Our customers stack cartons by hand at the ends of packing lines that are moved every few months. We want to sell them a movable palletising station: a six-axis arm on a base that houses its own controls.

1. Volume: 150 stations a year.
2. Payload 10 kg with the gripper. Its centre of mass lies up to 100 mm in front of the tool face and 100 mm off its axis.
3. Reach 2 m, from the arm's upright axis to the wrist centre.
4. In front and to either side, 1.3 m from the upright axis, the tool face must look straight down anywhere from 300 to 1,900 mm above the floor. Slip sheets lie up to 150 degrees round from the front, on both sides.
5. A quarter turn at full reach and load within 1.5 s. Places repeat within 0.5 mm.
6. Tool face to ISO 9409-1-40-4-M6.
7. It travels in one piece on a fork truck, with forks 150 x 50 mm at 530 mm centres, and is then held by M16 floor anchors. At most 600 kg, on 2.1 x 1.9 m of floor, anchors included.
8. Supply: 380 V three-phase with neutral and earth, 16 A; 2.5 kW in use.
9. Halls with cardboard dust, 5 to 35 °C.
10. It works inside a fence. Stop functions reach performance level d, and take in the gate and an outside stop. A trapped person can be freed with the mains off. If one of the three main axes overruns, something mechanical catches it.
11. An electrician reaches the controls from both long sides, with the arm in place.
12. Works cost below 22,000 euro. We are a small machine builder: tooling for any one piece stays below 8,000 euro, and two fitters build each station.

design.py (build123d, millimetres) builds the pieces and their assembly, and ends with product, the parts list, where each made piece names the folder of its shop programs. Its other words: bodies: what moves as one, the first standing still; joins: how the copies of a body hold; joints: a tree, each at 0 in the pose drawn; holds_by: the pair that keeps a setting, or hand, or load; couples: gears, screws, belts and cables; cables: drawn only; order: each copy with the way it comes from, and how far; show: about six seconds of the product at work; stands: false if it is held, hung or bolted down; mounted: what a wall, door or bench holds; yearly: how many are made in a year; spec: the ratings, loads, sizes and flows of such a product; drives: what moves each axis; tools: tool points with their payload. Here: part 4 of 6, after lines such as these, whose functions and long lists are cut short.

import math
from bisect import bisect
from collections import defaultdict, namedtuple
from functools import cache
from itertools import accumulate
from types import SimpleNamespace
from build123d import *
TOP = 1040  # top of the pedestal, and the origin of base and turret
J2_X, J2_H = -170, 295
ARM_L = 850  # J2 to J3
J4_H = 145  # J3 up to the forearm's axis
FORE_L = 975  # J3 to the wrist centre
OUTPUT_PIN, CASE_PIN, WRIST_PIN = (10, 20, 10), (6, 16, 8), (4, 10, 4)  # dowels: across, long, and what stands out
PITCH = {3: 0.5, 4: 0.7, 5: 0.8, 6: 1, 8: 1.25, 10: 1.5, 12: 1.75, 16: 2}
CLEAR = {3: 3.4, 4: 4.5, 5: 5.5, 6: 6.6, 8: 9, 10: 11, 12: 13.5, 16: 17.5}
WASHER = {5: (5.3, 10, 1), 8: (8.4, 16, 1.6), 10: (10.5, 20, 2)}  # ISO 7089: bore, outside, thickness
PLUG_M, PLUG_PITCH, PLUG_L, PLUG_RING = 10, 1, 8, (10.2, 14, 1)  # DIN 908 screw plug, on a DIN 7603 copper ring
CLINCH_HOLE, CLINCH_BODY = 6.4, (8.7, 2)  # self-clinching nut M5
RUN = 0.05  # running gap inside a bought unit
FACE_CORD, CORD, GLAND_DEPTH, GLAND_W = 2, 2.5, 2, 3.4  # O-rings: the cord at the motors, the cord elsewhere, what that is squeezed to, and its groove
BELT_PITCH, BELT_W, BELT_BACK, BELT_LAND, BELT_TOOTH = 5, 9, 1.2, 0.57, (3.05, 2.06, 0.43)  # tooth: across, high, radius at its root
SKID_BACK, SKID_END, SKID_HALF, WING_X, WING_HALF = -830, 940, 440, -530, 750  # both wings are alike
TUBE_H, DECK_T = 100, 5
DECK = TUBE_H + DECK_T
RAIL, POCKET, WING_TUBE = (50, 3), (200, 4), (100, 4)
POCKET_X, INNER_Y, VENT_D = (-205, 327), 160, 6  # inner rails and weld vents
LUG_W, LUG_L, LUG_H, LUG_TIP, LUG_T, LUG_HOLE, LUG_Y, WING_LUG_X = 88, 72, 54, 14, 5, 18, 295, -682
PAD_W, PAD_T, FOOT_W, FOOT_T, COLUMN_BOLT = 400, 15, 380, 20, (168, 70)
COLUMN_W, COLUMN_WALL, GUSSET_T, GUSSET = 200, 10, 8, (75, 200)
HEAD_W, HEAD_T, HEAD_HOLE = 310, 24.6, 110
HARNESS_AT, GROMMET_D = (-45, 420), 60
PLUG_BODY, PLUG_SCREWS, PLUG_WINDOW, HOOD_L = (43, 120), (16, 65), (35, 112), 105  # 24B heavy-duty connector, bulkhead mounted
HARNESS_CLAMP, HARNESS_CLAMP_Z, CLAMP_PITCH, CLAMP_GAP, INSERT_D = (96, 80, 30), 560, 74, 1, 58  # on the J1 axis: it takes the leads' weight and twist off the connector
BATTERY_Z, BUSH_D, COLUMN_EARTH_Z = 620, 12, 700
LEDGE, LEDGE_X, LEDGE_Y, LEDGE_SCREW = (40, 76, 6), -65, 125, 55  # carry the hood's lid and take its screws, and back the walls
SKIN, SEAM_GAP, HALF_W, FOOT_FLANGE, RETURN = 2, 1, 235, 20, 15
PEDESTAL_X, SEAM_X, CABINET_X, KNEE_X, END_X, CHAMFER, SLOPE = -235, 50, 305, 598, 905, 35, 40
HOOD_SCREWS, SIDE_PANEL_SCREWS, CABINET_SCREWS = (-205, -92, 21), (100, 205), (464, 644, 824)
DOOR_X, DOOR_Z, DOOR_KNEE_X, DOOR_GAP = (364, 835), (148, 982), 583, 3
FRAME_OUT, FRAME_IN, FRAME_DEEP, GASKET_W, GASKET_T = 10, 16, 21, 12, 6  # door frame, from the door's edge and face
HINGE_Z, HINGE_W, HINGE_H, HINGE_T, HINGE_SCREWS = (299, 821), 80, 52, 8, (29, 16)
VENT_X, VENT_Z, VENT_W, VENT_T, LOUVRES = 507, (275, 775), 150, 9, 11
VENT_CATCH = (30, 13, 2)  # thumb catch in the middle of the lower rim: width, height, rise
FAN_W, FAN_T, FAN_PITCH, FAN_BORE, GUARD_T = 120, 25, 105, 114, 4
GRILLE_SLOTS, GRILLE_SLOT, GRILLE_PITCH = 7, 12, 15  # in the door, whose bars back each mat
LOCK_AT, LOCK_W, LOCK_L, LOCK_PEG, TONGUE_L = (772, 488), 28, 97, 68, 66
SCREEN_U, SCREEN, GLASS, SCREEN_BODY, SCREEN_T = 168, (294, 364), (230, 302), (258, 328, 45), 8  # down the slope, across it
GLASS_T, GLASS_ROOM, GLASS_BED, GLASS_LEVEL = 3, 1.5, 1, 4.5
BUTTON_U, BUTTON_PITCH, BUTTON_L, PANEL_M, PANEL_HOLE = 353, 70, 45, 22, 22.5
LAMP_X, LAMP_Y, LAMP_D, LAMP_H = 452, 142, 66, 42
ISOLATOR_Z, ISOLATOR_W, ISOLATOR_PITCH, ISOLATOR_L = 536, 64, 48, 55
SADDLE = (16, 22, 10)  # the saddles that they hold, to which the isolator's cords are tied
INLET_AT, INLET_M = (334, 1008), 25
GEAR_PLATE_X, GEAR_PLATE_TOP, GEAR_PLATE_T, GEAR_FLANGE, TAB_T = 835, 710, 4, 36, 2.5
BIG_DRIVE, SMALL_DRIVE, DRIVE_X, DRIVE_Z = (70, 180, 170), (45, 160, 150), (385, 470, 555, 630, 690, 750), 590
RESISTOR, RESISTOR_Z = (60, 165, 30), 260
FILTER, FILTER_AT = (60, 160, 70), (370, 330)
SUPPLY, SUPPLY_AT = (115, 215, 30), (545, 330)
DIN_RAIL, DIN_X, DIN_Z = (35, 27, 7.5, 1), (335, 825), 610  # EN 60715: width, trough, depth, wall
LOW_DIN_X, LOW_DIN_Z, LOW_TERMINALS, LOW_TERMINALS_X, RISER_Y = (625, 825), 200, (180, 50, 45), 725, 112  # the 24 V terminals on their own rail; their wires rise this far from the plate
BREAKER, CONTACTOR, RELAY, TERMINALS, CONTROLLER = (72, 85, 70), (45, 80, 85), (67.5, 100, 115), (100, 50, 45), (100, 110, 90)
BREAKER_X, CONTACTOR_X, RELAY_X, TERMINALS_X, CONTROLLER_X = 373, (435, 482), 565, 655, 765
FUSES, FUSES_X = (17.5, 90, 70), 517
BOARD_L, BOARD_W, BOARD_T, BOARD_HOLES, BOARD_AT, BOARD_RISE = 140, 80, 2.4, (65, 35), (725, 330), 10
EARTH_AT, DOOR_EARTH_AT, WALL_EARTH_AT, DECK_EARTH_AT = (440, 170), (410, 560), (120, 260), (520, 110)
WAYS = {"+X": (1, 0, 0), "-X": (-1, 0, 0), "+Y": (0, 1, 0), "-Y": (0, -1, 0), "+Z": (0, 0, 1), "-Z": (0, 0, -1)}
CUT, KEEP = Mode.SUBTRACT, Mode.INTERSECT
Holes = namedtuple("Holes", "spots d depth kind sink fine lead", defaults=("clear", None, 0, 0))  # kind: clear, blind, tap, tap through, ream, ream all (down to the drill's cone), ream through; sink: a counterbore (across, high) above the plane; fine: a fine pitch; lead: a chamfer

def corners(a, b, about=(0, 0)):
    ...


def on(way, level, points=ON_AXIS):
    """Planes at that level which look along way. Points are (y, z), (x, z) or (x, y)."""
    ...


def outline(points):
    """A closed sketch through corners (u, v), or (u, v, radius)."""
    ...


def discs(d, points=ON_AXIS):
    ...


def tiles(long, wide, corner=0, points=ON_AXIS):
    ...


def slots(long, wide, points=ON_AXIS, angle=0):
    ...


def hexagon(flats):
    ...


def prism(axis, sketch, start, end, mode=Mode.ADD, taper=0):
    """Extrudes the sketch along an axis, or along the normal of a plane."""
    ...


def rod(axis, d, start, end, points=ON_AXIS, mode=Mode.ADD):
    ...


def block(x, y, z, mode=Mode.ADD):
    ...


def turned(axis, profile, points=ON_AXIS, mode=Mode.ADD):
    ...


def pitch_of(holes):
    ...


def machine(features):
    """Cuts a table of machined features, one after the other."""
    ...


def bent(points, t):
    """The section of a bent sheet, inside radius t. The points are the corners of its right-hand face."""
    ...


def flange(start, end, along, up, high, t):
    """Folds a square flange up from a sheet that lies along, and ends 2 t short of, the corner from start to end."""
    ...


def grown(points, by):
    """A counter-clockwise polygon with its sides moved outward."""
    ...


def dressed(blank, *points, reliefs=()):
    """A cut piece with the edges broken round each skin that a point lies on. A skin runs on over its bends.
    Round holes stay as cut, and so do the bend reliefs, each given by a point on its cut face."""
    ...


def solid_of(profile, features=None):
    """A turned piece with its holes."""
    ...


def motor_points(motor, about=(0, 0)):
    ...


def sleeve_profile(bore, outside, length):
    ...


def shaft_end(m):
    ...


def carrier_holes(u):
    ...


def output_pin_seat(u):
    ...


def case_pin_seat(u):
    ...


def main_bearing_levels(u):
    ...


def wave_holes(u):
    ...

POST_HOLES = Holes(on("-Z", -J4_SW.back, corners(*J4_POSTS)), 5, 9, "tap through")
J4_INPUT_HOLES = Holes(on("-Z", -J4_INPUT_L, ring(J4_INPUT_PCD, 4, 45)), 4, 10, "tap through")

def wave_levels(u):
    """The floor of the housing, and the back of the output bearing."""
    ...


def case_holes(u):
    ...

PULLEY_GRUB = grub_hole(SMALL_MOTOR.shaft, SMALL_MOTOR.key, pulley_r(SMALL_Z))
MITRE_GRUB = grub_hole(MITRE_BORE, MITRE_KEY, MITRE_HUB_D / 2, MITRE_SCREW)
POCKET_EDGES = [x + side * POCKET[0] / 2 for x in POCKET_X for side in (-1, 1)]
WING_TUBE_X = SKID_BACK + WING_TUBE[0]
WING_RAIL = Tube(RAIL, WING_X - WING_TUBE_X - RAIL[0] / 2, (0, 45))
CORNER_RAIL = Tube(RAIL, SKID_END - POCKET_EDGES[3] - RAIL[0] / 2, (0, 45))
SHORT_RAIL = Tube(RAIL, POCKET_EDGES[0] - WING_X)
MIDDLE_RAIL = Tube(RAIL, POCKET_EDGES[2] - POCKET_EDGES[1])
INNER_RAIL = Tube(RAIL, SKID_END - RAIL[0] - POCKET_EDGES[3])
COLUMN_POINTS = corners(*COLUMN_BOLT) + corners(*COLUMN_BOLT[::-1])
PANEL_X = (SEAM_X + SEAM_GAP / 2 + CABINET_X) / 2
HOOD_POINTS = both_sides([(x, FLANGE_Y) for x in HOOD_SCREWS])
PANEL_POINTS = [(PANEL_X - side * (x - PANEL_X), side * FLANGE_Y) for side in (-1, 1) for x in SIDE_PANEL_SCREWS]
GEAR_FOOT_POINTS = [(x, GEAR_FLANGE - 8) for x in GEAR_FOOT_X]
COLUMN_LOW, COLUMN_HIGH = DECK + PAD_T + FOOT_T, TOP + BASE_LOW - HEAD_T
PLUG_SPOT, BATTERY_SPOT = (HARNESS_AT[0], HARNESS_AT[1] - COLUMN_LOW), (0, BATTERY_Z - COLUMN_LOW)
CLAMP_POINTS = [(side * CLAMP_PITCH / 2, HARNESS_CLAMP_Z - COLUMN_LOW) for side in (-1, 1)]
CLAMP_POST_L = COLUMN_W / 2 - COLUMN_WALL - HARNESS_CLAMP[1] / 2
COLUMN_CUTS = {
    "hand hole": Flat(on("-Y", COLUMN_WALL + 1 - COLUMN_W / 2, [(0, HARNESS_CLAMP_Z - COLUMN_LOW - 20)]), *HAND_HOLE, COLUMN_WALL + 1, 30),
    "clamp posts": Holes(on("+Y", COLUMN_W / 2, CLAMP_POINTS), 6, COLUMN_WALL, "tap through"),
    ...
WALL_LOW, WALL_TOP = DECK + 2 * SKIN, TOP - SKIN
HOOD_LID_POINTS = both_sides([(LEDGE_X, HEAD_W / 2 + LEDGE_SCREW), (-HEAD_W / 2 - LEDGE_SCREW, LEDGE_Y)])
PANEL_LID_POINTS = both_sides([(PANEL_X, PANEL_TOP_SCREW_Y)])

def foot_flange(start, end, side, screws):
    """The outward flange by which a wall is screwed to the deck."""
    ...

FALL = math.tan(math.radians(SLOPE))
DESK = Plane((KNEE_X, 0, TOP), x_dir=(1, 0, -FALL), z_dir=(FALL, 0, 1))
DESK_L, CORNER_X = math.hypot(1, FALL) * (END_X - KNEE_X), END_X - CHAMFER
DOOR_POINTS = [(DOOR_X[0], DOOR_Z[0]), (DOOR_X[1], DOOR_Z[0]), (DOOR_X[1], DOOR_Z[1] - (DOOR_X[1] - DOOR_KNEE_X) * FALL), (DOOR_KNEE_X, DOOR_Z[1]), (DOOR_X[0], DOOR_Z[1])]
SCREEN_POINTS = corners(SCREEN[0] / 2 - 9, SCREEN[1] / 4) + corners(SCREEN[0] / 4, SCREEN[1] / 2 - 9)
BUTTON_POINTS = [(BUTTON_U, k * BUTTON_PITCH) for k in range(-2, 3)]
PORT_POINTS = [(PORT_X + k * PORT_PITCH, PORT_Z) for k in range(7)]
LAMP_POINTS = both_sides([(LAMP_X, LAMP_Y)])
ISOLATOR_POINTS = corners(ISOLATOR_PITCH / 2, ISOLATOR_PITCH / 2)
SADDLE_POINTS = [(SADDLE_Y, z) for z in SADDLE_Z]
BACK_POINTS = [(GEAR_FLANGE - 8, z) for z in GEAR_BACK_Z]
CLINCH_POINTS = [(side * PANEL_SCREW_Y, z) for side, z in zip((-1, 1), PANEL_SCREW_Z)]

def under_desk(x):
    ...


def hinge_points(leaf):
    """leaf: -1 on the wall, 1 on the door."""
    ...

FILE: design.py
def fan_points(z):
    return corners(FAN_PITCH / 2, FAN_PITCH / 2, (VENT_X, z))


@cache
def cabinet_side(side):
    knee, y = KNEE_X - SKIN * math.tan(math.radians(SLOPE / 2)), (side * HALF_W, side * (HALF_W - SKIN))
    with BuildPart() as wall:
        prism("Y", outline([(CABINET_X, WALL_LOW), (CORNER_X, WALL_LOW), (CORNER_X, under_desk(CORNER_X)), (knee, WALL_TOP, SKIN), (CABINET_X, WALL_TOP)]), *y)
        prism("Y", outline(grown(DOOR_POINTS, DOOR_GAP / 2)), *y, CUT)
        rod("Y", CLEAR[5], *y, hinge_points(-1), CUT)
        if side > 0:  # mains inlet, sockets and switches
            rod("Y", INLET_M + 0.5, *y, [INLET_AT], CUT)
            rod("Y", PANEL_HOLE, *y, PORT_POINTS, CUT)
        foot_flange(CABINET_X, CORNER_X, side, CABINET_SCREWS)
    return wall.part


def make_near_wall():
    return dressed(cabinet_side(-1), (CABINET_X + 20, -HALF_W, TOP / 2))


def make_far_wall():
    return dressed(cabinet_side(1), (CABINET_X + 20, HALF_W, TOP / 2))


def make_back_wall():
    with BuildPart() as wall:
        block((CABINET_X, CABINET_X + SKIN), (SKIN - HALF_W, HALF_W - SKIN), (DECK, WALL_TOP))
        rod("X", GROMMET_D, CABINET_X, CABINET_X + SKIN, [HARNESS_AT], CUT)
        rod("X", CLEAR[4], CABINET_X, CABINET_X + SKIN, BACK_POINTS, CUT)
        rod("X", CLINCH_HOLE, CABINET_X, CABINET_X + SKIN, CLINCH_POINTS, CUT)
    return wall.part


@cache
def end_wall_blank():
    """Its two facets meet the side walls edge to edge, with a groove for the weld."""
    edge = SKIN * (1 - math.sqrt(0.5))
    start, knee, low = CORNER_X + SKIN - edge, HALF_W - CHAMFER + SKIN - 2 * edge, under_desk(END_X - 1.2)
    facet = math.sqrt(2) * (END_X - start)
    with BuildPart() as wall:
        prism("Z", bent([(start, edge - HALF_W), (END_X, -knee), (END_X, knee), (start, HALF_W - edge)], SKIN), DECK, low)
        for side in (-1, 1):
            plane = Plane((start, side * (HALF_W - edge), 0), x_dir=(1, -side, 0), z_dir=(-side, -1, 0))
            prism(plane, outline([(0, low), (facet - 2, low), (0, under_desk(start))]), 0, side * SKIN)
        rod("X", 14, END_X - SKIN, END_X, [(0, ISOLATOR_Z)], CUT)
        rod("X", CLEAR[4], END_X - SKIN, END_X, [(y, ISOLATOR_Z + z) for y, z in ISOLATOR_POINTS] + SADDLE_POINTS, CUT)
    return wall.part


def make_end_wall():
    return dressed(end_wall_blank(), (END_X, 0, TOP / 4))


@cache
def desk_blank():
    corner_u = DESK_L - CHAMFER * math.hypot(1, FALL)
    with BuildPart() as desk:
        prism("Y", bent([(END_X, TOP - (END_X - KNEE_X) * FALL), (KNEE_X, TOP), (CABINET_X, TOP)], SKIN), -HALF_W, HALF_W)
        for side in (-1, 1):
            prism(DESK, outline([(corner_u, side * HALF_W), (DESK_L, side * (HALF_W - CHAMFER)), (DESK_L, side * HALF_W)]), -SKIN, 0, CUT)
        prism(DESK, tiles(SCREEN_BODY[0] + 2, SCREEN_BODY[1] + 2, 2, [(SCREEN_U, 0)]), -SKIN, 0, CUT)
        prism(DESK, discs(CLEAR[4], [(SCREEN_U + u, v) for u, v in SCREEN_POINTS]), -SKIN, 0, CUT)
        prism(DESK, discs(PANEL_HOLE, BUTTON_POINTS), -SKIN, 0, CUT)
        rod("Z", PANEL_HOLE, WALL_TOP, TOP, LAMP_POINTS, CUT)
    return desk.part


def make_desk():
    return dressed(desk_blank(), (LAMP_X, 0, TOP))


def tray(beyond, y, side, high):
    """A sheet of the door's outline, grown by beyond, with its five edges folded toward that side."""
    face = grown(DOOR_POINTS, beyond - 2 * SKIN)
    prism("Y", outline(face), y, y + side * SKIN)
    for a, b in zip(face, face[1:] + face[:1]):
        a, b = Vector(a[0], y, a[1]), Vector(b[0], y, b[1])
        way = (b - a).normalized()
        inward = way.cross(Vector(0, 1, 0))
        flange(a + way * 0.5 - inward * 2 * SKIN, b - way * 0.5 - inward * 2 * SKIN, inward, (0, side, 0), high, SKIN)


@cache
def make_near_door():
    y = (-HALF_W, SKIN - HALF_W)
    with BuildPart() as door:
        tray(-DOOR_GAP / 2, -HALF_W, 1, RETURN)
        for k in range(GRILLE_SLOTS):
            rise = (k - GRILLE_SLOTS // 2) * GRILLE_PITCH
            long = round(2 * math.sqrt(((FAN_BORE - GRILLE_SLOT) / 2) ** 2 - rise ** 2)) + GRILLE_SLOT
            prism("Y", slots(long, GRILLE_SLOT, [(VENT_X, z + rise) for z in VENT_Z]), *y, CUT)
        rod("Y", CLEAR[4], *y, [point for z in VENT_Z for point in fan_points(z)], CUT)
        rod("Y", CLEAR[5], *y, hinge_points(1), CUT)
        rod("Y", PANEL_HOLE, *y, [LOCK_AT], CUT)
        rod("Y", 8.3, *y, [(LOCK_AT[0], LOCK_AT[1] - LOCK_PEG)], CUT)
    return door.part


def make_far_door():
    with BuildPart() as door:
        add(make_near_door().mirror(Plane.XZ))
    return door.part


@cache
def make_near_frame():
    """Welded inside the wall. The door shuts on its gasket, and the tongue turns behind it"""
    with BuildPart() as frame:
        tray(FRAME_OUT, FRAME_DEEP - HALF_W, -1, FRAME_DEEP - SKIN)
        prism("Y", outline([(*point, 4) for point in grown(DOOR_POINTS, -FRAME_IN)]), -HALF_W, 0, CUT)
    return frame.part


def make_far_frame():
    with BuildPart() as frame:
        add(make_near_frame().mirror(Plane.XZ))
    return frame.part


# ---------------------------------------------------------------- Gear plate
def tab_points(size, at=(0, 0)):
    return [(at[0], at[1] + end * (size[1] / 2 + 7)) for end in (-1, 1)]


DRIVES = [(BIG_DRIVE if k < 3 else SMALL_DRIVE, (x, DRIVE_Z)) for k, x in enumerate(DRIVE_X)]
RESISTORS = [(RESISTOR, (x, RESISTOR_Z)) for x in DRIVE_X[:3]]
NEAR_TABS = [point for size, at in DRIVES + RESISTORS for point in tab_points(size, at)]
FAR_TABS = tab_points(FILTER, FILTER_AT) + tab_points(SUPPLY, SUPPLY_AT)
DIN_POINTS = [(x - end * 7, z) for span, z in ((DIN_X, DIN_Z), (LOW_DIN_X, LOW_DIN_Z)) for x, end in zip(span, (-1, 1))]
GEAR_TAPS = Holes(on("-Y", 0, NEAR_TABS + FAR_TABS + DIN_POINTS), 4, GEAR_PLATE_T, "tap through")
BACK_TAPS = Holes(on("-X", CABINET_X + SKIN, BACK_POINTS), 4, GEAR_PLATE_T, "tap through")
BOARD_TAPS = Holes(on("-Y", 0, corners(*BOARD_HOLES, BOARD_AT)), 3, GEAR_PLATE_T, "tap through")


def make_gear_plate():
    t, back = GEAR_PLATE_T, CABINET_X + SKIN
    with BuildPart() as plate:
        block((back + 2 * t, GEAR_PLATE_X), (0, t), (DECK + 2 * t, GEAR_PLATE_TOP))
        flange((back + 20, 0, DECK), (GEAR_PLATE_X, 0, DECK), (0, 0, 1), (0, 1, 0), GEAR_FLANGE, t)
        flange((back, 0, DECK + 20), (back, 0, GEAR_PLATE_TOP), (1, 0, 0), (0, 1, 0), GEAR_FLANGE, t)
        rod("Z", CLEAR[4], DECK, DECK + t, GEAR_FOOT_POINTS, CUT)
        machine({"devices": GEAR_TAPS, "board": BOARD_TAPS, "back": BACK_TAPS})
    return plate.part


def make_brake_board():
    with BuildPart() as board:
        prism("Z", tiles(BOARD_L, BOARD_W), 0, BOARD_T)
        rod("Z", 3.2, 0, BOARD_T, corners(*BOARD_HOLES), CUT)
    return board.part


# ---------------------------------------------------------------- Bought fittings of the stand. Each seats on z = 0, with y up.
@cache
def door_gasket():
    """At its free thickness, about y = 0; the door's edge sinks a third into it."""
    middle = -(DOOR_GAP + SKIN) / 2
    with BuildPart() as gasket:
        for by, mode in ((middle + GASKET_W / 2, Mode.ADD), (middle - GASKET_W / 2, CUT)):
            prism("Y", outline(grown(DOOR_POINTS, by)), -GASKET_T / 2, GASKET_T / 2, mode)
    return gasket.part


def hinge_taps(leaf):
    return Holes(on("-Z", 0, [(leaf * HINGE_SCREWS[0], end * HINGE_SCREWS[1]) for end in (-1, 1)]), 5, HINGE_T - 1.5, "tap through")


@cache
def hinge_leaf(leaf):
    """The wall's leaf has the two outer knuckles and the pin."""
    pin, middle = [(0, HINGE_T)], HINGE_H / 4
    with BuildPart() as piece:
        prism("Z", tiles(HINGE_W / 2 - 0.5, HINGE_H, 1, [(leaf * (HINGE_W / 4 + 0.25), 0)]), 0, HINGE_T)
        rod("Y", 10.4, -HINGE_H / 2, HINGE_H / 2, pin, CUT)
        for low, high in ([(-HINGE_H / 2, -middle - RUN), (middle + RUN, HINGE_H / 2)] if leaf < 0 else [(-middle, middle)]):
            rod("Y", 10, low, high, pin)
            block((leaf * 2, leaf * 7), (low, high), (2, HINGE_T))
        rod("Y", 5 + (leaf > 0) * 2 * RUN, -HINGE_H / 2, HINGE_H / 2, pin, Mode.ADD if leaf < 0 else CUT)
        machine({"screws": hinge_taps(leaf)})
    return piece.part


VENT_TAPS = Holes(on("-Z", 0, corners(FAN_PITCH / 2, FAN_PITCH / 2)), 4, 5, "tap through")


@cache
def filter_vent():
    pitch, half = 11, VENT_W / 2 - 4
    with BuildPart() as vent:
        prism("Z", tiles(VENT_W, VENT_W, 3), 0, VENT_T)
        for k in range(LOUVRES):
            y = (k - LOUVRES / 2) * pitch + 1
            prism("X", outline([(y, VENT_T), (y + 5, VENT_T), (y + 8, 5.8), (y + 3, 5.8)]), -half, half, CUT)
        prism("Z", tiles(*VENT_CATCH[:2], 1, [(0, 1 + (VENT_CATCH[1] - VENT_W) / 2)]), VENT_T, VENT_T + VENT_CATCH[2])
        rod("Z", FAN_BORE, 0, 6.2, mode=CUT)
        machine({"screws": VENT_TAPS})
    return vent.part


@cache
def filter_mat():
    return solid_of([(0, 0), (FAN_BORE / 2, 0), (FAN_BORE / 2, 6), (0, 6)])


@cache
def fan_frame():
    with BuildPart() as frame:
        prism("Z", tiles(FAN_W, FAN_W, 6), 0, FAN_T)
        rod("Z", FAN_BORE + 1, 0, FAN_T, mode=CUT)
        rod("Z", 42, FAN_T - 3, FAN_T)
        block((-FAN_W / 2, FAN_W / 2), (-2, 2), (FAN_T - 3, FAN_T))
        block((-2, 2), (-FAN_W / 2, FAN_W / 2), (FAN_T - 3, FAN_T))
        rod("Z", CLEAR[4], 0, FAN_T, corners(FAN_PITCH / 2, FAN_PITCH / 2), CUT)
    return frame.part


@cache
def fan_guard():
    with BuildPart() as guard:
        prism("Z", tiles(FAN_W, FAN_W, 6), 0, GUARD_T)
        for d in range(FAN_BORE, 30, -16):
            turned("Z", sleeve_profile(d - 12, d, GUARD_T), mode=CUT)
        block((-FAN_W / 2, FAN_W / 2), (-2, 2), (0, GUARD_T))
        block((-2, 2), (-FAN_W / 2, FAN_W / 2), (0, GUARD_T))
        rod("Z", CLEAR[4], 0, GUARD_T, corners(FAN_PITCH / 2, FAN_PITCH / 2), CUT)
    return guard.part


@cache
def fan_rotor():
    with BuildPart() as rotor:
        rod("Z", 42, 2, FAN_T - 3 - RUN)
        with Locations((0, 0, FAN_T / 2 - 0.5)):
            with PolarLocations(FAN_BORE / 4 + 7, 7):
                Box(FAN_BORE / 2 - 20, 24, 1.5, rotation=(38, 0, 0))
    return rotor.part


@cache
def lock_housing():
    with BuildPart() as housing:
        prism("Z", tiles(LOCK_W, LOCK_L, 9, [(0, LOCK_W / 2 - LOCK_L / 2)]), 0, 4)
        rod("Z", PANEL_M, -FRAME_DEEP, 0)
        rod("Z", 8, -4, 0, [(0, -LOCK_PEG)])
        rod("Z", 10 + 2 * RUN, -FRAME_DEEP, 4, mode=CUT)
    return housing.part


@cache
def lock_handle():
    with BuildPart() as handle:
        prism("Z", slots(LOCK_L - 12, LOCK_W - 10, [(0, LOCK_W / 2 - LOCK_L / 2)], 90), 4 + RUN, 9)
        rod("Z", 9, 9, 10, [(0, 8 - LOCK_PEG)])
        rod("Z", 10, -FRAME_DEEP - RUN, 5)
        prism("Z", tiles(7, 7), -FRAME_DEEP - 5, 0)
    return handle.part


@cache
def lock_tongue():
    """The ramp round its edge draws the door onto the gasket."""
    blade, ramp = slots(TONGUE_L + 11, 22, [(TONGUE_L / 2 - 5.5, 0)]), 3.2
    with BuildPart() as tongue:
        prism("Z", blade, -FRAME_DEEP - 4, -FRAME_DEEP - RUN)
        chamfer(tongue.faces().sort_by(Axis.Z)[-1].edges(), 2.5 * ramp, ramp, reference=tongue.faces().sort_by(Axis.Z)[-1])
        rod("Z", 18, -FRAME_DEEP - 4, -FRAME_DEEP - RUN)
        prism("Z", tiles(7, 7), -FRAME_DEEP - 4, 0, CUT)
    return tongue.part


SCREEN_TAPS = Holes(on("-Z", 0, SCREEN_POINTS), 4, SCREEN_T - 2, "tap through")


def screen_case():
    with BuildPart() as case:
        prism("Z", tiles(*SCREEN, 3), 0, SCREEN_T)
        prism("Z", tiles(*SCREEN_BODY[:2], 2), -SCREEN_BODY[2], 0)
        prism("Z", tiles(*[size + 2 * GLASS_ROOM for size in GLASS]), GLASS_LEVEL - GLASS_BED, SCREEN_T, CUT)
        machine({"screws": SCREEN_TAPS})
    return case.part


def screen_glass():
    with BuildPart() as glass:
        prism("Z", tiles(*GLASS), GLASS_LEVEL, GLASS_LEVEL + GLASS_T)
    return glass.part


def screen_bed():
    with BuildPart() as bed:
        prism("Z", tiles(*[size + 2 * GLASS_ROOM for size in GLASS]), GLASS_LEVEL - GLASS_BED, GLASS_LEVEL)
        prism("Z", tiles(*[size - 16 for size in GLASS]), 0, SCREEN_T, CUT)
    return bed.part


@cache
def barrel(collar, high, well=0):
    """The body of a 22 mm panel device, with its contacts inside."""
    mouth = [(well / 2, high), (well / 2, high - 10), (0, high - 10)] if well else [(0, high)]
    return solid_of([(0, -BUTTON_L), (10, -BUTTON_L), (10, -14), (PANEL_M / 2, -14), (PANEL_M / 2, 0), (collar / 2, 0), (collar / 2, high, 1), *mouth])


@cache
def button_cap(d, low, high):
    return solid_of([(0, low), (d / 2, low), (d / 2, high, 1), (0, high)])


@cache
def turn_knob():
    with BuildPart() as knob:
        rod("Z", 18 - 2 * RUN, 0, 12)
        prism("Z", tiles(5, 22, 2), 11, 28)
    return knob.part


def mushroom():
    return solid_of([(0, 9), (10 - RUN, 9), (10 - RUN, 19), (17, 19), (20, 24), (20, 36, 4), (0, 38)])


@cache
def lamp_dome():
    with BuildPart() as dome:
        rod("Z", LAMP_D, 5, LAMP_H - LAMP_D / 2)
        with Locations((0, 0, LAMP_H - LAMP_D / 2)):
            Sphere(LAMP_D / 2, arc_size1=0, align=(Align.CENTER, Align.CENTER, Align.MIN))
    return dome.part


ISOLATOR_TAPS = Holes(on("-Z", 0, ISOLATOR_POINTS), 4, 10, "tap through")


def isolator_plate():
    with BuildPart() as plate:
        prism("Z", tiles(ISOLATOR_W, ISOLATOR_W, 5), 0, 14)
        rod("Z", ISOLATOR_W - 2, 14, 24)
        rod("Z", 10 + 2 * RUN, 0, 24, mode=CUT)
        machine({"screws": ISOLATOR_TAPS})
    return plate.part


def isolator_knob():
    with BuildPart() as knob:
        rod("Z", 10, -20, 25)
        rod("Z", ISOLATOR_W - 4, 24 + RUN, 31)
        prism("Z", tiles(14, ISOLATOR_W - 2, 5), 30, 46)
    return knob.part


def isolator_switch():
    with BuildPart() as switch:
        prism("Z", tiles(ISOLATOR_W, ISOLATOR_W, 5), -SKIN - 4, -SKIN)
        prism("Z", tiles(36, ISOLATOR_W, 2), -ISOLATOR_L, -SKIN)
        rod("Z", 10 + 2 * RUN, -21, 0, mode=CUT)
        rod("Z", CLEAR[4], -SKIN - 4, 0, ISOLATOR_POINTS, CUT)
    return switch.part


SADDLE_TAP = Holes(on("-Z", 0), 4, 6, "tap through")


@cache
def cord_saddle():
    wide, long, high = SADDLE
    with BuildPart() as saddle:
        prism("Z", tiles(wide, long, 3), 0, high)
        prism("X", tiles(5, 2, 0, [(0, high - 2.5)]), -wide, wide, CUT)
        machine({"screw": SADDLE_TAP})
    return saddle.part


def cable_gland():
    with BuildPart() as gland:
        prism("Z", hexagon(30), 0, 7)
        turned("Z", [(0, -10), (INLET_M / 2, -10), (INLET_M / 2, 7), (14, 7), (14, 30, 5), (0, 30)])
        rod("Z", 13, -10, 30, mode=CUT)
    return gland.part


def grommet():
    r = GROMMET_D / 2
    return solid_of([(r - 4, -SKIN - 2), (r + 3, -SKIN - 2), (r + 3, -SKIN), (r, -SKIN), (r, 0), (r + 3, 0), (r + 3, 2), (r - 4, 2)])


def lead_bush():
    return solid_of(sleeve_profile(BUSH_D / 2, BUSH_D + 0.4, COLUMN_WALL))


@cache
def weld_stud():  # M6 x 12, with a flange for the cable lug
    return solid_of([(0, 0), (6, 0), (6, 1), (3, 1), (3, 12), (0, 12)])


def connector_base():
    with BuildPart() as base:
        prism("Z", tiles(2 * PLUG_SCREWS[0] + 11, 2 * PLUG_SCREWS[1] + 11, 4), 0, 4)
        prism("Z", tiles(*PLUG_BODY, 5), 4, 29)
        rod("Z", CLEAR[4], 0, 4, corners(*PLUG_SCREWS), CUT)
    return base.part


def connector_hood():
    with BuildPart() as hood:
        prism("Z", tiles(*PLUG_BODY, 5), 29, HOOD_L - 15)
        rod("Z", PLUG_BODY[0], HOOD_L - 15, HOOD_L)
        prism("Z", tiles(PLUG_BODY[0] + 6, 70, 2), 30, 42)
    return hood.part


def battery_holder():
    with BuildPart() as holder:
        prism("Z", tiles(72, 58, 3), 0, 3)
        prism("Z", tiles(36, 58, 2), 0, 13)
        rod("Y", 14.5, -25.25, 25.25, [(-8, 11), (8, 11)], CUT)
        rod("Z", CLEAR[4], 0, 3, [(-30, 0), (30, 0)], CUT)
    return holder.part


@cache
def lithium_cell():  # IEC 14505
    return solid_of([(0, -25.25), (7.25, -25.25), (7.25, 24), (2.5, 24), (2.5, 25.25), (0, 25.25)])


@cache
def wall_unit(size, fins=0):
    """A drive, filter, resistor or supply, with a tab at each end and its terminals above and below."""
    wide, high, deep = size
    with BuildPart() as unit:
        prism("Z", tiles(wide, high + 26, 3), 0, TAB_T)
        prism("Z", tiles(wide, high, 2), TAB_T, deep)
        for k in range(fins):
            block((wide / 2 - 12, wide / 2), (-high / 2, high / 2), (10 + 10 * k, 16 + 10 * k), CUT)
        if fins:  # display and plugs
            prism("Z", tiles(wide / 3, high / 5, 1, [(-wide / 6, y * high / 3.5) for y in (-1, 0, 1)]), deep, deep + 8)
        rod("Z", CLEAR[4], 0, TAB_T, tab_points(size), CUT)
    return unit.part


def din_rail(span):
    wide, trough, deep, t = DIN_RAIL
    half = [(trough / 2, 0), (trough / 2, deep - t), (wide / 2, deep - t), (wide / 2, deep), (trough / 2 - t, deep), (trough / 2 - t, t)]
    with BuildPart() as rail:
        prism("X", outline(half + [(-y, z) for y, z in half[::-1]]), *span)
        rod("Z", CLEAR[4], 0, t, [(span[0] + 7, 0), (span[1] - 7, 0)], CUT)
    return rail.part


@cache
def din_unit(size):
    """A device whose foot clips over the rail's lips."""
    (wide, high, deep), (rail, _, top, t) = size, DIN_RAIL
    with BuildPart() as unit:
        block((-wide / 2, wide / 2), (-high / 2, high / 2), (3, 0.75 * deep))
        block((-wide / 2, wide / 2), (-high / 4, high / 4), (0.75 * deep, deep))
        block((-wide / 2, wide / 2), (0.6 - rail / 2, rail / 2 - 0.6), (0, top), CUT)
        block((-wide / 2, wide / 2), (-rail / 2, rail / 2), (top - t, top), CUT)
    return unit.part


# ---------------------------------------------------------------- Places, in the order of assembly
# The foundry delivers the A356 castings in T6. On them, structural screws have hardened washers and are drawn to 60 % of their proof load.
# Before the castings are painted, the rims of their machined faces are deburred by hand. The skid's mitres are welded and ground flush.
PIECES, PLACES, BODIES, JOINS = {}, defaultdict(list), defaultdict(list), []
CREAM, BLACK, ZINC, BLACKENED, GROUND = "#ecebd8 paint", "#262626 paint", "zinc steel", "blackened steel", "ground steel"
IRON, ALLOY, BAR_ALLOY, CUP_ALLOY, NYLON = "ductile iron", "aluminium A356", "aluminium 6061-T6", "aluminium 6063-T6", "PA12"
PLATE, HARD_PLATE, SHEET = "mild steel S235", "wear steel 450 HB", "steel DC01"
C45, TOUGH_STEEL, GEAR_STEEL = "steel C45", "alloy steel 42CrMo4", "case-hardening steel 16MnCr5"
UP, DOWN, NEAR, FAR, LEFT, RIGHT = (WAYS[way] for way in ("+Z", "-Z", "-Y", "+Y", "-X", "+X"))

OUT_BELOW = (0, 0, -TOP)  # the cabinet has no floor

SHOULDER = Pos(0, 0, TOP)
ARM = SHOULDER * Pos(J2_X, 0, J2_H)
ELBOW = ARM * Pos(0, 0, ARM_L)
FOREARM = ELBOW * Pos(0, 0, J4_H)
WRIST = FOREARM * Pos(-FORE_L, 0, 0)


def seats(frame, spots, lift=0):
    return [frame * spot.location * Pos(0, 0, lift) for spot in spots]


def seat(frame, way, level, point=(0, 0)):
    return seats(frame, on(way, level, [point]))[0]


def spot_of(place, point=(0, 0, 0)):
    return [round(v, 3) + 0.0 for v in (place * Pos(point)).position]


def way_of(place, way=UP):
    return [round(v, 4) + 0.0 for v in (place * Pos(way)).position - place.position]


def threads(*features):
    return [{"male": False, "d": f.d, "pitch": pitch_of(f), "from": spot_of(spot.location), "to": spot_of(spot.location, (0, 0, -f.depth))} for f in features for spot in f.spots]


def thread(male, d, pitch, start, end):
    return {"male": male, "d": d, "pitch": pitch, "from": [0, 0, start], "to": [0, 0, end]}


def enter(name, entry, body, places):
    """Enters copies of a piece, and gives their names."""
    first = len(PLACES[name]) + 1
    PIECES[name] = entry
    PLACES[name] += places
    copies = [f"{name}-{k}" for k in range(first, first + len(places))]
    BODIES[body] += copies
    return copies


def made(name, material, finish, body, *places, **more):
    return enter(name, {"folder": name.lower().replace(" ", "_"), "material": material, "finish": finish, **more}, body, places)


def bought(name, sold_as, finish, grams, body, *places, material="steel", **more):
    return enter(name, {"bought": sold_as, "finish": finish, "material": material, "grams": round(grams, 1), **more}, body, places)


def standard(name, sold_as, body, *places, **more):
    return enter(name, {"bought": sold_as, **more}, body, places)


def join(kind, copies, *others):
    JOINS.extend([copy, other, kind] for copy in copies for other in others)
    return copies


def put(copies, way=None, travel=40, then=None):
    """then: a second move, for what has no straight way out."""
    if then:
        return {"put": copies, "path": [[v * travel for v in way], list(then)]}
    return {"put": copies} | ({"from": list(way), "travel": travel} if way else {})


def group(name, steps, way, travel):
    return [{"group": name, "steps": steps}, put(["@" + name], way, travel)]


def screws(d, length, body, places, kind="Screw", travel=0, then=None):
    sold_as, finish = {"Screw": ("ISO4762", ZINC), "Black screw": ("ISO4762", BLACKENED), "Button screw": ("ISO7380", ZINC), "Set screw": ("ISO4026", BLACKENED)}[kind]
    return put(standard(f"{kind} M{d}x{length}", f"{sold_as} M{d}x{length}", body, *places, finish=finish), way_of(places[0]), travel or length + 5, then)


def washered_screws(d, length, body, places, travel=0):
    """The washers spread the heads' load on aluminium."""
    washers = standard(f"Washer M{d}", f"ISO7089 M{d}", body, *places, finish=ZINC)
    return [put(washers, way_of(places[0]), travel or 10), screws(d, length, body, [at * Pos(0, 0, WASHER[d][2]) for at in places], travel=travel)]


def dowels(pin, holes, frame, body, host, held="press"):
    size, places = f"{pin[0]}x{pin[1]}", seats(frame, holes.spots, -holes.depth)
    return put(join(held, standard(f"Dowel {size}", f"ISO2338 {size}", body, *places), host), way_of(places[0]), pin[1])


def seal_ring(bore, cord, body, *places):
    return bought(f"O-ring {bore:g}x{cord:g}", f"O-ring {bore:g} x {cord:g}, NBR 70", "black rubber", bore * cord ** 2 / 300, body, *places, material="rubber NBR")


def spigot_ring(d, body, place):
    return {"put": seal_ring(d - 1.8 * CORD, CORD, body, place), "in_place": "opened"}


def seated_rings(recesses, body, frame):
    places = seats(frame, recesses.spots, GLAND_DEPTH / 2)
    return put(seal_ring(recesses.d - 2 * CORD, CORD, body, *places), way_of(places[0]), 10)


def plug_steps(body, frame, *ports):
    places = [at for port in ports for at in seats(frame, port.spots)]
    rings = bought("Copper ring", "flat sealing ring DIN 7603 10 x 14 x 1, copper, for M10", "copper", 0.6, body, *places, material="copper")
    plugs = bought("Grease plug", "screw plug DIN908 M10x1, steel, hexagon socket 5", ZINC, 7, body, *[at * Pos(0, 0, PLUG_RING[2]) for at in places], threads=[thread(True, PLUG_M, PLUG_PITCH, 0, -PLUG_L)])
    return [put(rings, way_of(places[0]), 10), put(plugs, way_of(places[0]), 15)]


def earth_steps(body, host, *places):
    """Each nut clamps the ring lugs of its earth wires; the lugs are left out"""
    studs = bought("Earth stud", "flanged earthing weld stud M6 x 12", "steel", 3.4, body, *places, threads=[thread(True, 6, 1, 1, 12)])
    nuts = standard("Nut M6", "ISO4032 M6", body, *[at * Pos(0, 0, 1) for at in places])
    return [put([copy], way_of(at), 15) for copies in (join("weld", studs, host), nuts) for copy, at in zip(copies, places)]


def clip_steps(body, place):
    clip = bought("Conduit clip", "rubber-lined clip that grips a 30 mm conduit, zinc steel, M6", ZINC, 20, body, place)
    return [put(clip, way_of(place), 70), screws(6, 10, body, [place * Pos(0, 0, 2)])]


def motor(joint, m, body, place):
    """The four parts of a servo motor; the rotor is a body of its own."""
    size, end = f"Motor {m.frame}", {"threads": threads(shaft_end(m))} if m.end_m else {}
    return (bought(f"{size} stator", m.name, "#1c1c1c paint", 0.54 * m.grams, body, place) + bought(f"{size} rotor", m.name, GROUND, 0.23 * m.grams, f"{joint} rotor", place, **end)
            + bought(f"{size} brake", m.name, "#1c1c1c paint", 0.19 * m.grams, body, place) + bought(f"{size} encoder", m.name, "black plastic", 0.04 * m.grams, body, place))


def sealed_motor(joint, m, body, place):
    ring_place = place * Pos(0, 0, 0.4 * FACE_CORD)
    return [put(motor(joint, m, body, place)), put(seal_ring(m.seal, FACE_CORD, body, ring_place), way_of(place, DOWN), m.shaft_l + 5)]


def motor_screws(m, length, body, place, kind="Screw"):
    return screws(m.m, length, body, seats(place, on("+Z", m.flange, motor_points(m))), kind)


def cycloid(joint, u, case_body, carrier_body, place, input_gear):
    """A cycloidal reducer as it is sold, the O-ring on its spigot, and the dowels in its output and its flange."""
    parts = (bought(f"{joint} reducer case", u.name, "#c9c9c0 paint", 0.4 * u.grams, case_body, place)
             + bought(f"{joint} reducer carrier", u.name, GROUND, 0.52 * u.grams, carrier_body, place, threads=threads(carrier_holes(u)))
             + bought(f"{joint} main bearing", u.name, GROUND, 0.017 * u.grams, case_body, *[place * Pos(0, 0, z) for z in main_bearing_levels(u)]))
    return [put(parts + input_gear), spigot_ring(u.body, case_body, place * Pos(0, 0, -u.spigot / 2)), dowels(OUTPUT_PIN, output_pin_seat(u), place, carrier_body, f"{joint} reducer carrier-1"),
            dowels(CASE_PIN, case_pin_seat(u), place, case_body, f"{joint} reducer case-1")]


def case_screws(u, d, length, body, place):
    return screws(d, length, body, seats(place, case_holes(u).spots))


def strain_wave(joint, u, housing_body, output_body, place, turn=0):
    """No anvil can back the output, so its dowel is an h8 slip fit, bonded with anaerobic retaining compound. The next link's slot then shuts it in."""
    posts, hub = ({"threads": threads(holes)} if u.bore else {} for holes in (POST_HOLES, J4_INPUT_HOLES))
    parts = (bought(f"{joint} reducer housing", u.name, GROUND, 0.52 * u.grams, housing_body, place, **posts)
             + bought(f"{joint} output bearing", u.name, GROUND, 0.04 * u.grams, housing_body, place * Pos(0, 0, wave_levels(u)[1]))
             + bought(f"{joint} flexspline", u.name, GROUND, 0.28 * u.grams, output_body, place, threads=threads(wave_holes(u)))
             + bought(f"{joint} wave generator", u.name, GROUND, 0.16 * u.grams, f"{joint} input", place * Rot(0, 0, turn), **hub))
    return [put(parts), dowels(WRIST_PIN, output_pin_seat(u), place, output_body, f"{joint} flexspline-1", "glue")]


def ball_bearing(name, sold_as, grams, outer_body, inner_body, place):
    return (bought(f"{name} outer ring", sold_as, GROUND, 0.65 * grams, outer_body, place, material="bearing steel"),
            bought(f"{name} inner ring", sold_as, GROUND, 0.35 * grams, inner_body, place, material="bearing steel"))


def pulley_steps(body, place, way):
    sold_as = "timing pulley HTD 5M, 20 teeth, 9 mm belt, bore 11, keyway"
    pulley = bought("Small pulley", sold_as, "aluminium", 23, body, place, material="aluminium", threads=threads(PULLEY_GRUB))
    return [put(pulley, way, 25), screws(4, 6, body, seats(place, PULLEY_GRUB.spots, 6 - PULLEY_GRUB.depth), "Set screw")]


def mitre_steps(body, place):
    gear = bought("Mitre gear", "mitre gear module 1.5, 20 teeth, bore 10, keyway, hardened", BLACKENED, 45, body, place, threads=threads(MITRE_GRUB))
    return [put(gear, way_of(place, DOWN), 20), screws(4, 4, body, seats(place, MITRE_GRUB.spots, 4 - MITRE_GRUB.depth), "Set screw")]


def belt_step(joint, length, body, place):
    sold_as = f"timing belt round-tooth 5 mm, {BELT_W} wide, endless, {length} long, {length // BELT_PITCH} teeth"
    return {"put": bought(f"{joint} belt", sold_as, "black rubber", length / 33, body, place, material="rubber", flexible=True), "in_place": "wound"}


DECK_EARTH = seat(Pos(), "+Z", DECK, DECK_EARTH_AT)

def skid_steps():
    """MIG fillet welds, with the deck lying face down."""
    def lay(name, *places):
        return join("weld", made(name, PLATE, BLACK, "stand", *[Pos(0, 0, TUBE_H / 2) * at for at in places]), "Deck-1")

    def pairs(start, tube, *offsets):
        return [Pos(start + tube.length / 2, side * y) * Rot(90 + 90 * side, 0, 0) for y in offsets for side in (-1, 1)]

    edge, crosswise = SKID_HALF - RAIL[0] / 2, Rot(0, 0, 90)
    deck = made("Deck", PLATE, BLACK, "stand", Pos(0, 0, TUBE_H))
    tubes = [lay("Wing tube", Pos(SKID_BACK + WING_TUBE[0] / 2, 0) * crosswise),
             lay("Fork pocket", *[Pos(x, 0) * crosswise for x in POCKET_X]),
             lay("Cross rail", Pos(WING_X - RAIL[0] / 2, 0) * crosswise),
             lay("End rail", Pos(SKID_END - RAIL[0] / 2, 0) * crosswise),
             join("weld", lay("Wing rail", *pairs(WING_TUBE_X, WING_RAIL, WING_HALF - RAIL[0] / 2)), "Wing tube-1", "Cross rail-1"),
             join("weld", lay("Corner rail", *pairs(POCKET_EDGES[3], CORNER_RAIL, edge)), "Fork pocket-2", "End rail-1"),
             join("weld", lay("Short rail", *pairs(WING_X, SHORT_RAIL, edge, INNER_Y)), "Cross rail-1", "Fork pocket-1"),
             join("weld", lay("Middle rail", *pairs(POCKET_EDGES[1], MIDDLE_RAIL, edge, INNER_Y)), "Fork pocket-1", "Fork pocket-2"),
             join("weld", lay("Inner rail", *pairs(POCKET_EDGES[3], INNER_RAIL, INNER_Y)), "Fork pocket-2", "End rail-1")]
    lugs = join("weld", made("Anchor lug", PLATE, BLACK, "stand", *[Pos(SKID_END, side * LUG_Y) for side in (-1, 1)]), "End rail-1")
    for k, side in enumerate((-1, 1), 1):
        lugs += join("weld", made("Anchor lug", PLATE, BLACK, "stand", Pos(WING_LUG_X, side * WING_HALF) * Rot(0, 0, 90 * side)), f"Wing rail-{k}")
    pad = join("weld", made("Column pad", PLATE, BLACK, "stand", Pos(0, 0, DECK)), "Deck-1")
    return group("skid", [put(deck), *[put(each, DOWN, 120) for each in tubes], put(lugs, DOWN, 70), put(pad, UP), *earth_steps("stand", *deck, DECK_EARTH)], UP, 200)


COLUMN = Pos(0, 0, COLUMN_LOW)
CONNECTOR, BATTERY = seat(COLUMN, "+X", COLUMN_W / 2, PLUG_SPOT), seat(COLUMN, "-X", -COLUMN_W / 2, BATTERY_SPOT)
COLUMN_EARTHS = [seat(Pos(), way, end * COLUMN_W / 2, (0, COLUMN_EARTH_Z)) for way, end in (("+X", 1), ("-X", -1))]


def harness_clamp_steps():
    """All through the hand hole. The near half comes off again when the arm's harness is let down."""
    middle, posts = Pos(0, 0, HARNESS_CLAMP_Z), seats(COLUMN, on("-Y", COLUMN_W / 2 - COLUMN_WALL, CLAMP_POINTS))
    post_threads = [thread(True, 6, PITCH[6], 0, -10), thread(False, 6, PITCH[6], CLAMP_POST_L, CLAMP_POST_L - 13.2)]
    sold_as = "two-part cable clamp for 58 mm, polyamide, two M6, with a slit rubber insert of five bores"
    far, near = bought("Harness clamp half", sold_as, "black plastic", 60, "stand", middle, middle * Rot(0, 0, 180), material="PA6")
    return [put(bought("Clamp post", "hexagon standoff M6 x 50, male-female, steel", ZINC, 32, "stand", *posts, threads=post_threads), NEAR, COLUMN_W), put([far], NEAR, COLUMN_W),
            put(bought("Harness clamp insert", sold_as, "black rubber", 70, "stand", middle, material="rubber"), NEAR, COLUMN_W), put([near], NEAR, COLUMN_W),
            screws(6, 90, "stand", seats(COLUMN, on("-Y", -HARNESS_CLAMP[1] / 2, CLAMP_POINTS)), travel=COLUMN_W)]


def column_steps():
    """The connector's modules clip out of its base and pass up the column, so the arm comes and goes with its harness in it."""
    foot = made("Column foot", PLATE, BLACK, "stand", Pos(0, 0, DECK + PAD_T))
    tube = join("weld", made("Column", PLATE, BLACK, "stand", COLUMN), *foot)
    gussets = join("weld", made("Gusset", PLATE, BLACK, "stand", *[COLUMN * Rot(0, 0, 90 * k) * Pos(COLUMN_W / 2, 0) for k in range(4)]), *foot, *tube)
    head = join("weld", made("Mounting plate", PLATE, BLACK, "stand", Pos(0, 0, COLUMN_HIGH)), *tube)
    roots = [at for side in (-1, 1) for at in (Pos(LEDGE_X, side * HEAD_W / 2) * Rot(0, 0, 90 - 90 * side), Pos(-HEAD_W / 2, side * LEDGE_Y) * Rot(0, 0, 90))]
    ledges = made("Ledge", PLATE, BLACK, "stand", *[at * Pos(0, 0, WALL_TOP - LEDGE[2]) for at in roots])
    plug = "modular heavy-duty connector size 24B, 24 poles 400 V 16 A and 51 poles 160 V 10 A, bulkhead base and hood"
    cells = "encoder backup battery, two ER14505 3.6 V primary cells in a holder with fuse and blocking diodes"
    bush = bought("Lead bush", "rubber cable bush for a 12 mm hole", "black rubber", 1, "stand", BATTERY * Pos(0, 0, -COLUMN_WALL), material="rubber")
    return [*group("column", [put(foot), put(tube, UP), put(gussets, UP), put(head, UP), put(join("weld", ledges, *head), UP), *earth_steps("stand", *tube, *COLUMN_EARTHS)], UP, 100),
            put(join("press", bush, *tube), LEFT, 15), *harness_clamp_steps(),
            *[screws(12, 35, "stand", seats(COLUMN, on("+Z", 0, [p for p in COLUMN_POINTS if p[0] * end > 0])), then=(end * FOOT_W, 0, 0)) for end in (-1, 1)],
            put(bought("Connector base", plug, "#8c9094 paint", 380, "stand", CONNECTOR, material="aluminium"), RIGHT),
            screws(4, 12, "stand", seats(COLUMN, COLUMN_CUTS["plug screws"].spots, 4)),
            put(bought("Connector hood", plug, "#8c9094 paint", 420, "stand", CONNECTOR, material="aluminium"), RIGHT),
            put(bought("Battery holder", cells, "black plastic", 18, "stand", BATTERY, material="PP")
                + bought("Battery cell", cells, "#6a3f9e plastic", 18, "stand", *[BATTERY * Pos(x, 0, 11) * Rot(90, 0, 0) for x in (-8, 8)]), LEFT),
            screws(4, 12, "stand", seats(COLUMN, COLUMN_CUTS["battery screws"].spots, 3))]


def deck_screws(points):
    return screws(4, 6, "stand", seats(Pos(), on("+Z", DECK + SKIN, points)), "Button screw")


PANELS = [Pos(PANEL_X, 0) * Rot(0, 0, turn) for turn in (0, 180)]
PANEL_EARTHS, HOOD_EARTH = [seat(at, "+Y", SKIN - HALF_W, (0, COLUMN_EARTH_Z)) for at in PANELS], seat(Pos(), "+X", PEDESTAL_X + SKIN, (120, COLUMN_EARTH_Z))


def hood_steps():
    """The hood and the side panels come off with the arm in place. TIG corner welds, ground flush."""
    steps = []
    for name, place, earth in zip(("near", "far"), PANELS, PANEL_EARTHS):
        panel = made("Side panel", SHEET, CREAM, "stand", place)
        steps += group(f"{name} panel", [put(panel), *earth_steps("stand", *panel, earth)], way_of(place, NEAR), 60)
    steps += [{"put": standard("Screw M5x8", "ISO4762 M5x8", "stand", seat(Pos(), "-X", CABINET_X - SKIN, point), finish=ZINC), "path": [[-15, 0, 0], [0, -point[0] / 4, 0], [-600, 0, 0]]} for point in CLINCH_POINTS]
    wall = made("Hood wall", SHEET, CREAM, "stand", Pos())
    lid_ = join("weld", made("Hood lid", SHEET, CREAM, "stand", Pos(0, 0, WALL_TOP)), *wall)
    return [*steps, *group("hood", [put(wall), put(lid_, UP), *earth_steps("stand", *wall, HOOD_EARTH)], LEFT, 400), deck_screws(HOOD_POINTS + PANEL_POINTS),
            screws(4, 6, "stand", seats(Pos(), on("+Z", TOP, HOOD_LID_POINTS + PANEL_LID_POINTS)), "Button screw")]


def near_face(point):
    return seat(Pos(), "-Y", 0, point)


def far_face(point, level=GEAR_PLATE_T):
    return seat(Pos(), "+Y", level, point) * Rot(0, 0, 180)


BOARD, PLATE_EARTH = far_face(BOARD_AT, GEAR_PLATE_T + BOARD_RISE), far_face(EARTH_AT)
DIN_UNITS = {"Breaker": ("circuit breaker, 4 poles, C16, 400 V", BREAKER, [BREAKER_X], "#e6e6e6 plastic", 480),
             "Contactor": ("contactor, 4 poles, 400 V 18 A, coil 24 V, with a mirror contact", CONTACTOR, CONTACTOR_X, "#4a4f55 plastic", 490),
             "Fuse module": ("electronic fuse module, 24 V, 4 channels of 4 A", FUSES, [FUSES_X], "#b8bcc0 plastic", 110),
             "Safety relay": ("configurable safety relay, PL e, 24 V, six two-channel inputs, two monitored reset inputs, feedback loop, instant and delayed outputs, contacts 6 A", RELAY, [RELAY_X], "#e8c410 plastic", 420),
             "Terminal block": ("rail terminal block set, 16 ways, 400 V 24 A, with bridges, neutral and earth terminals", TERMINALS, [TERMINALS_X], "#9a9c98 plastic", 210),
             "Controller": ("motion controller, 6 axes EtherCAT, 16 I/O, 24 V 20 W", CONTROLLER, [CONTROLLER_X], "#30343a plastic", 700)}


def gear_plate_steps():
    def unit(name, sold_as, finish, grams, *places):
        return put(bought(name, sold_as, finish, grams, "stand", *places, material="aluminium"), way_of(places[0]))

    posts = seats(BOARD, on("+Z", -BOARD_RISE, corners(*BOARD_HOLES)))
    post_threads = [thread(True, 3, PITCH[3], 0, -6), thread(False, 3, PITCH[3], BOARD_RISE, BOARD_RISE - 6.6)]
    steps = [put(made("Gear plate", PLATE, ZINC, "stand", Pos())), *earth_steps("stand", "Gear plate-1", PLATE_EARTH),
             unit("Large drive", "servo drive, three-phase 400 V, 2 kW, 6 A, 18 A peak, 24 V logic supply, safe torque off, brake output", "#2b2e33 plastic", 1900, *[near_face(at) for _, at in DRIVES[:3]]),
             unit("Small drive", "servo drive, 220 V, 400 W, 2.8 A, 9 A peak, 24 V logic supply, safe torque off, brake output, built-in braking resistor", "#2b2e33 plastic", 900, *[near_face(at) for _, at in DRIVES[3:]]),
             unit("Braking resistor", "braking resistor 50 ohm 200 W, aluminium housed", "aluminium", 600, *[near_face(at) for _, at in RESISTORS]),
             screws(4, 6, "stand", seats(Pos(), on("-Y", -TAB_T, NEAR_TABS))),
             unit("Mains filter", "mains filter, three-phase and neutral, 400 V 16 A", ZINC, 900, far_face(FILTER_AT)),
             unit("Power supply", "enclosed power supply 230 V to 24 V 350 W", "aluminium", 760, far_face(SUPPLY_AT)),
             screws(4, 6, "stand", seats(Pos(), on("+Y", GEAR_PLATE_T + TAB_T, FAR_TABS))),
             put(bought("Mounting rail", "top-hat rail EN 60715 35 x 7.5", ZINC, 180, "stand", seat(Pos(), "+Y", GEAR_PLATE_T, (0, DIN_Z))), FAR),
             put(bought("Terminal rail", "top-hat rail EN 60715 35 x 7.5", ZINC, 75, "stand", seat(Pos(), "+Y", GEAR_PLATE_T, (0, LOW_DIN_Z))), FAR),
             screws(4, 6, "stand", seats(Pos(), on("+Y", GEAR_PLATE_T + DIN_RAIL[3], DIN_POINTS)), "Button screw")]
    for name, (sold_as, _, xs, finish, grams) in DIN_UNITS.items():
        copies = bought(name, sold_as, finish, grams, "stand", *[far_face((x, DIN_Z)) for x in xs], material="PA6")
        steps.append(put(join("snap", copies, "Mounting rail-1"), FAR))
    low = bought("Control terminals", "rail terminal block set, 32 ways, 24 V 17 A, with bridges and end stops", "#9a9c98 plastic", 290, "stand", far_face((LOW_TERMINALS_X, LOW_DIN_Z)), material="PA6")
    steps += [put(join("snap", low, "Terminal rail-1"), FAR),
              put(bought("Board standoff", "hexagon standoff M3 x 10, male-female, brass", "brass", 2, "stand", *posts, material="brass", threads=post_threads), FAR, 15),
              put(made("Brake board", "FR4", "green", "stand", BOARD), FAR),
              screws(3, 6, "stand", seats(BOARD, on("+Z", BOARD_T, corners(*BOARD_HOLES))))]
    return [*group("switchgear", steps, UP, 100), screws(4, 8, "stand", seats(Pos(), on("+Z", DECK + GEAR_PLATE_T, GEAR_FOOT_POINTS)))]


def on_wall(side, point, upright=False):
    return seat(Pos(), "+Y" if side > 0 else "-Y", side * HALF_W, point) * Rot(0, 0, 180 * (upright and side > 0))


def inside_wall(side, points, depth=SKIN):
    return seats(Pos(), on("-Y" if side > 0 else "+Y", side * (HALF_W - depth), points))


DOOR_EARTHS = {side: inside_wall(side, [DOOR_EARTH_AT])[0] for side in (-1, 1)}


def barrel_thread(d=PANEL_M, pitch=1.5, length=14):
    return [thread(True, d, pitch, 0, -length)]


def ring_nuts(body, *places):
    seated = [at * Pos(0, 0, -SKIN - 5) for at in places]
    return put(bought("Ring nut", "panel nut M22 x 1.5, 27 across flats", "grey plastic", 3, body, *seated, material="PA6", threads=[thread(False, PANEL_M, 1.5, 0, 5)]), way_of(places[0], DOWN), BUTTON_L)


def door_steps(name, side):
    body, out, hinge = f"{name.lower()} door", (0, side, 0), "external cabinet hinge 80 x 52, zinc die-cast, 180 degrees"
    door, lock, fan, vent = made(f"{name} door", SHEET, CREAM, body, Pos()), "swing-handle cabinet lock with detent", "axial fan 120 x 120 x 25, 24 V 4 W", "filter vent 150 x 150 with mat and brass inserts"
    vents, hinges = [on_wall(side, (VENT_X, z), True) for z in VENT_Z], [on_wall(side, (DOOR_X[0], z)) for z in HINGE_Z]
    fan_place, lock_place = inside_wall(side, [(VENT_X, VENT_Z[0])])[0], on_wall(side, LOCK_AT, True)
    steps = [put(door), *earth_steps(body, *door, DOOR_EARTHS[side]),
             put(bought("Vent", vent, "#f2f2f2 plastic", 110, body, *vents, material="ABS", threads=threads(VENT_TAPS)) + bought("Vent mat", vent, "white", 3, body, *vents, material="foam"), out),
             screws(4, 6, body, inside_wall(side, fan_points(VENT_Z[1]))),
             put(bought("Fan frame", fan, "black plastic", 100, body, fan_place, material="PBT") + bought("Fan rotor", fan, "dark grey plastic", 70, body, fan_place, material="PBT"), (0, -side, 0)),
             put(bought("Fan guard", "finger guard for a 120 mm fan, plastic", "black plastic", 25, body, fan_place * Pos(0, 0, FAN_T), material="PA6"), (0, -side, 0)),
             screws(4, 35, body, inside_wall(side, fan_points(VENT_Z[0]), SKIN + FAN_T + GUARD_T)),
             put(bought("Lock housing", lock, "#d4d4d8 paint", 70, body, lock_place, material="zinc", threads=barrel_thread())
                 + bought("Lock handle", lock, "chrome", 55, f"{name.lower()} lock", lock_place, material="zinc"), out),
             ring_nuts(body, lock_place),
             put(bought("Hinge door leaf", hinge, BLACK, 95, body, *hinges, material="zinc", threads=threads(hinge_taps(1)))
                 + bought("Hinge wall leaf", hinge, BLACK, 100, "stand", *hinges, material="zinc", threads=threads(hinge_taps(-1))), out),
             screws(5, 8, body, inside_wall(side, hinge_points(1)))]
    return [{"group": body, "steps": steps}, put(["@" + body], out, 60), screws(5, 8, "stand", inside_wall(side, hinge_points(-1)), then=OUT_BELOW),
            put(bought("Lock tongue", lock, ZINC, 25, f"{name.lower()} lock", on_wall(side, LOCK_AT)), (0, -side, 0), 10, OUT_BELOW)]


SCREEN_PLACE, ISOLATOR = DESK.location * Pos(SCREEN_U, 0), seat(Pos(), "+X", END_X, (0, ISOLATOR_Z))
BUTTONS, LAMPS = [DESK.location * Pos(point) for point in BUTTON_POINTS], seats(Pos(), on("+Z", TOP, LAMP_POINTS))
INLET, WALL_EARTH = on_wall(1, INLET_AT), seat(Pos(), "+X", CABINET_X + SKIN, WALL_EARTH_AT)
PORTS = dict(zip(("Guard socket", "Pendant socket", "Line socket", "Battery socket", "Mode switch", "Brake selector", "Release button"), (on_wall(1, point) for point in PORT_POINTS)))


def panel_device(name, sold_as, collar, cap, places, cap_body="stand"):
    parts = bought(f"{name} body", sold_as, collar, 30, "stand", *places, material="PA6", threads=barrel_thread())
    return put(parts + bought(f"{name} cap", sold_as, cap, 8, cap_body, *places, material="PC"), way_of(places[0]), BUTTON_L + 5)


def port_steps():
    """What the cell's guards, a pendant and the line plug into, and what frees the brakes"""
    sockets = [bought(name, f"keyed circular panel socket M22, {poles} poles, 24 V", "chrome", 45, "stand", PORTS[name], material="brass", threads=barrel_thread())[0]
               for name, poles in (("Guard socket", 17), ("Pendant socket", 17), ("Line socket", 19), ("Battery socket", 2))]
    return [put(sockets, FAR, BUTTON_L + 5),
            panel_device("Mode switch", "key selector switch 22 mm, 2 positions, 2 changeover contacts, 24 V", "chrome", "chrome", [PORTS["Mode switch"]], "mode switch"),
            panel_device("Brake selector", "rotary selector switch 22 mm, off and 6 positions, 24 V", "black plastic", "black plastic", [PORTS["Brake selector"]], "brake selector"),
            panel_device("Release button", "push button 22 mm, momentary, recessed, 2 NO, 24 V", "chrome", "#1c4fc0 plastic", [PORTS["Release button"]]),
            ring_nuts("stand", *PORTS.values())]
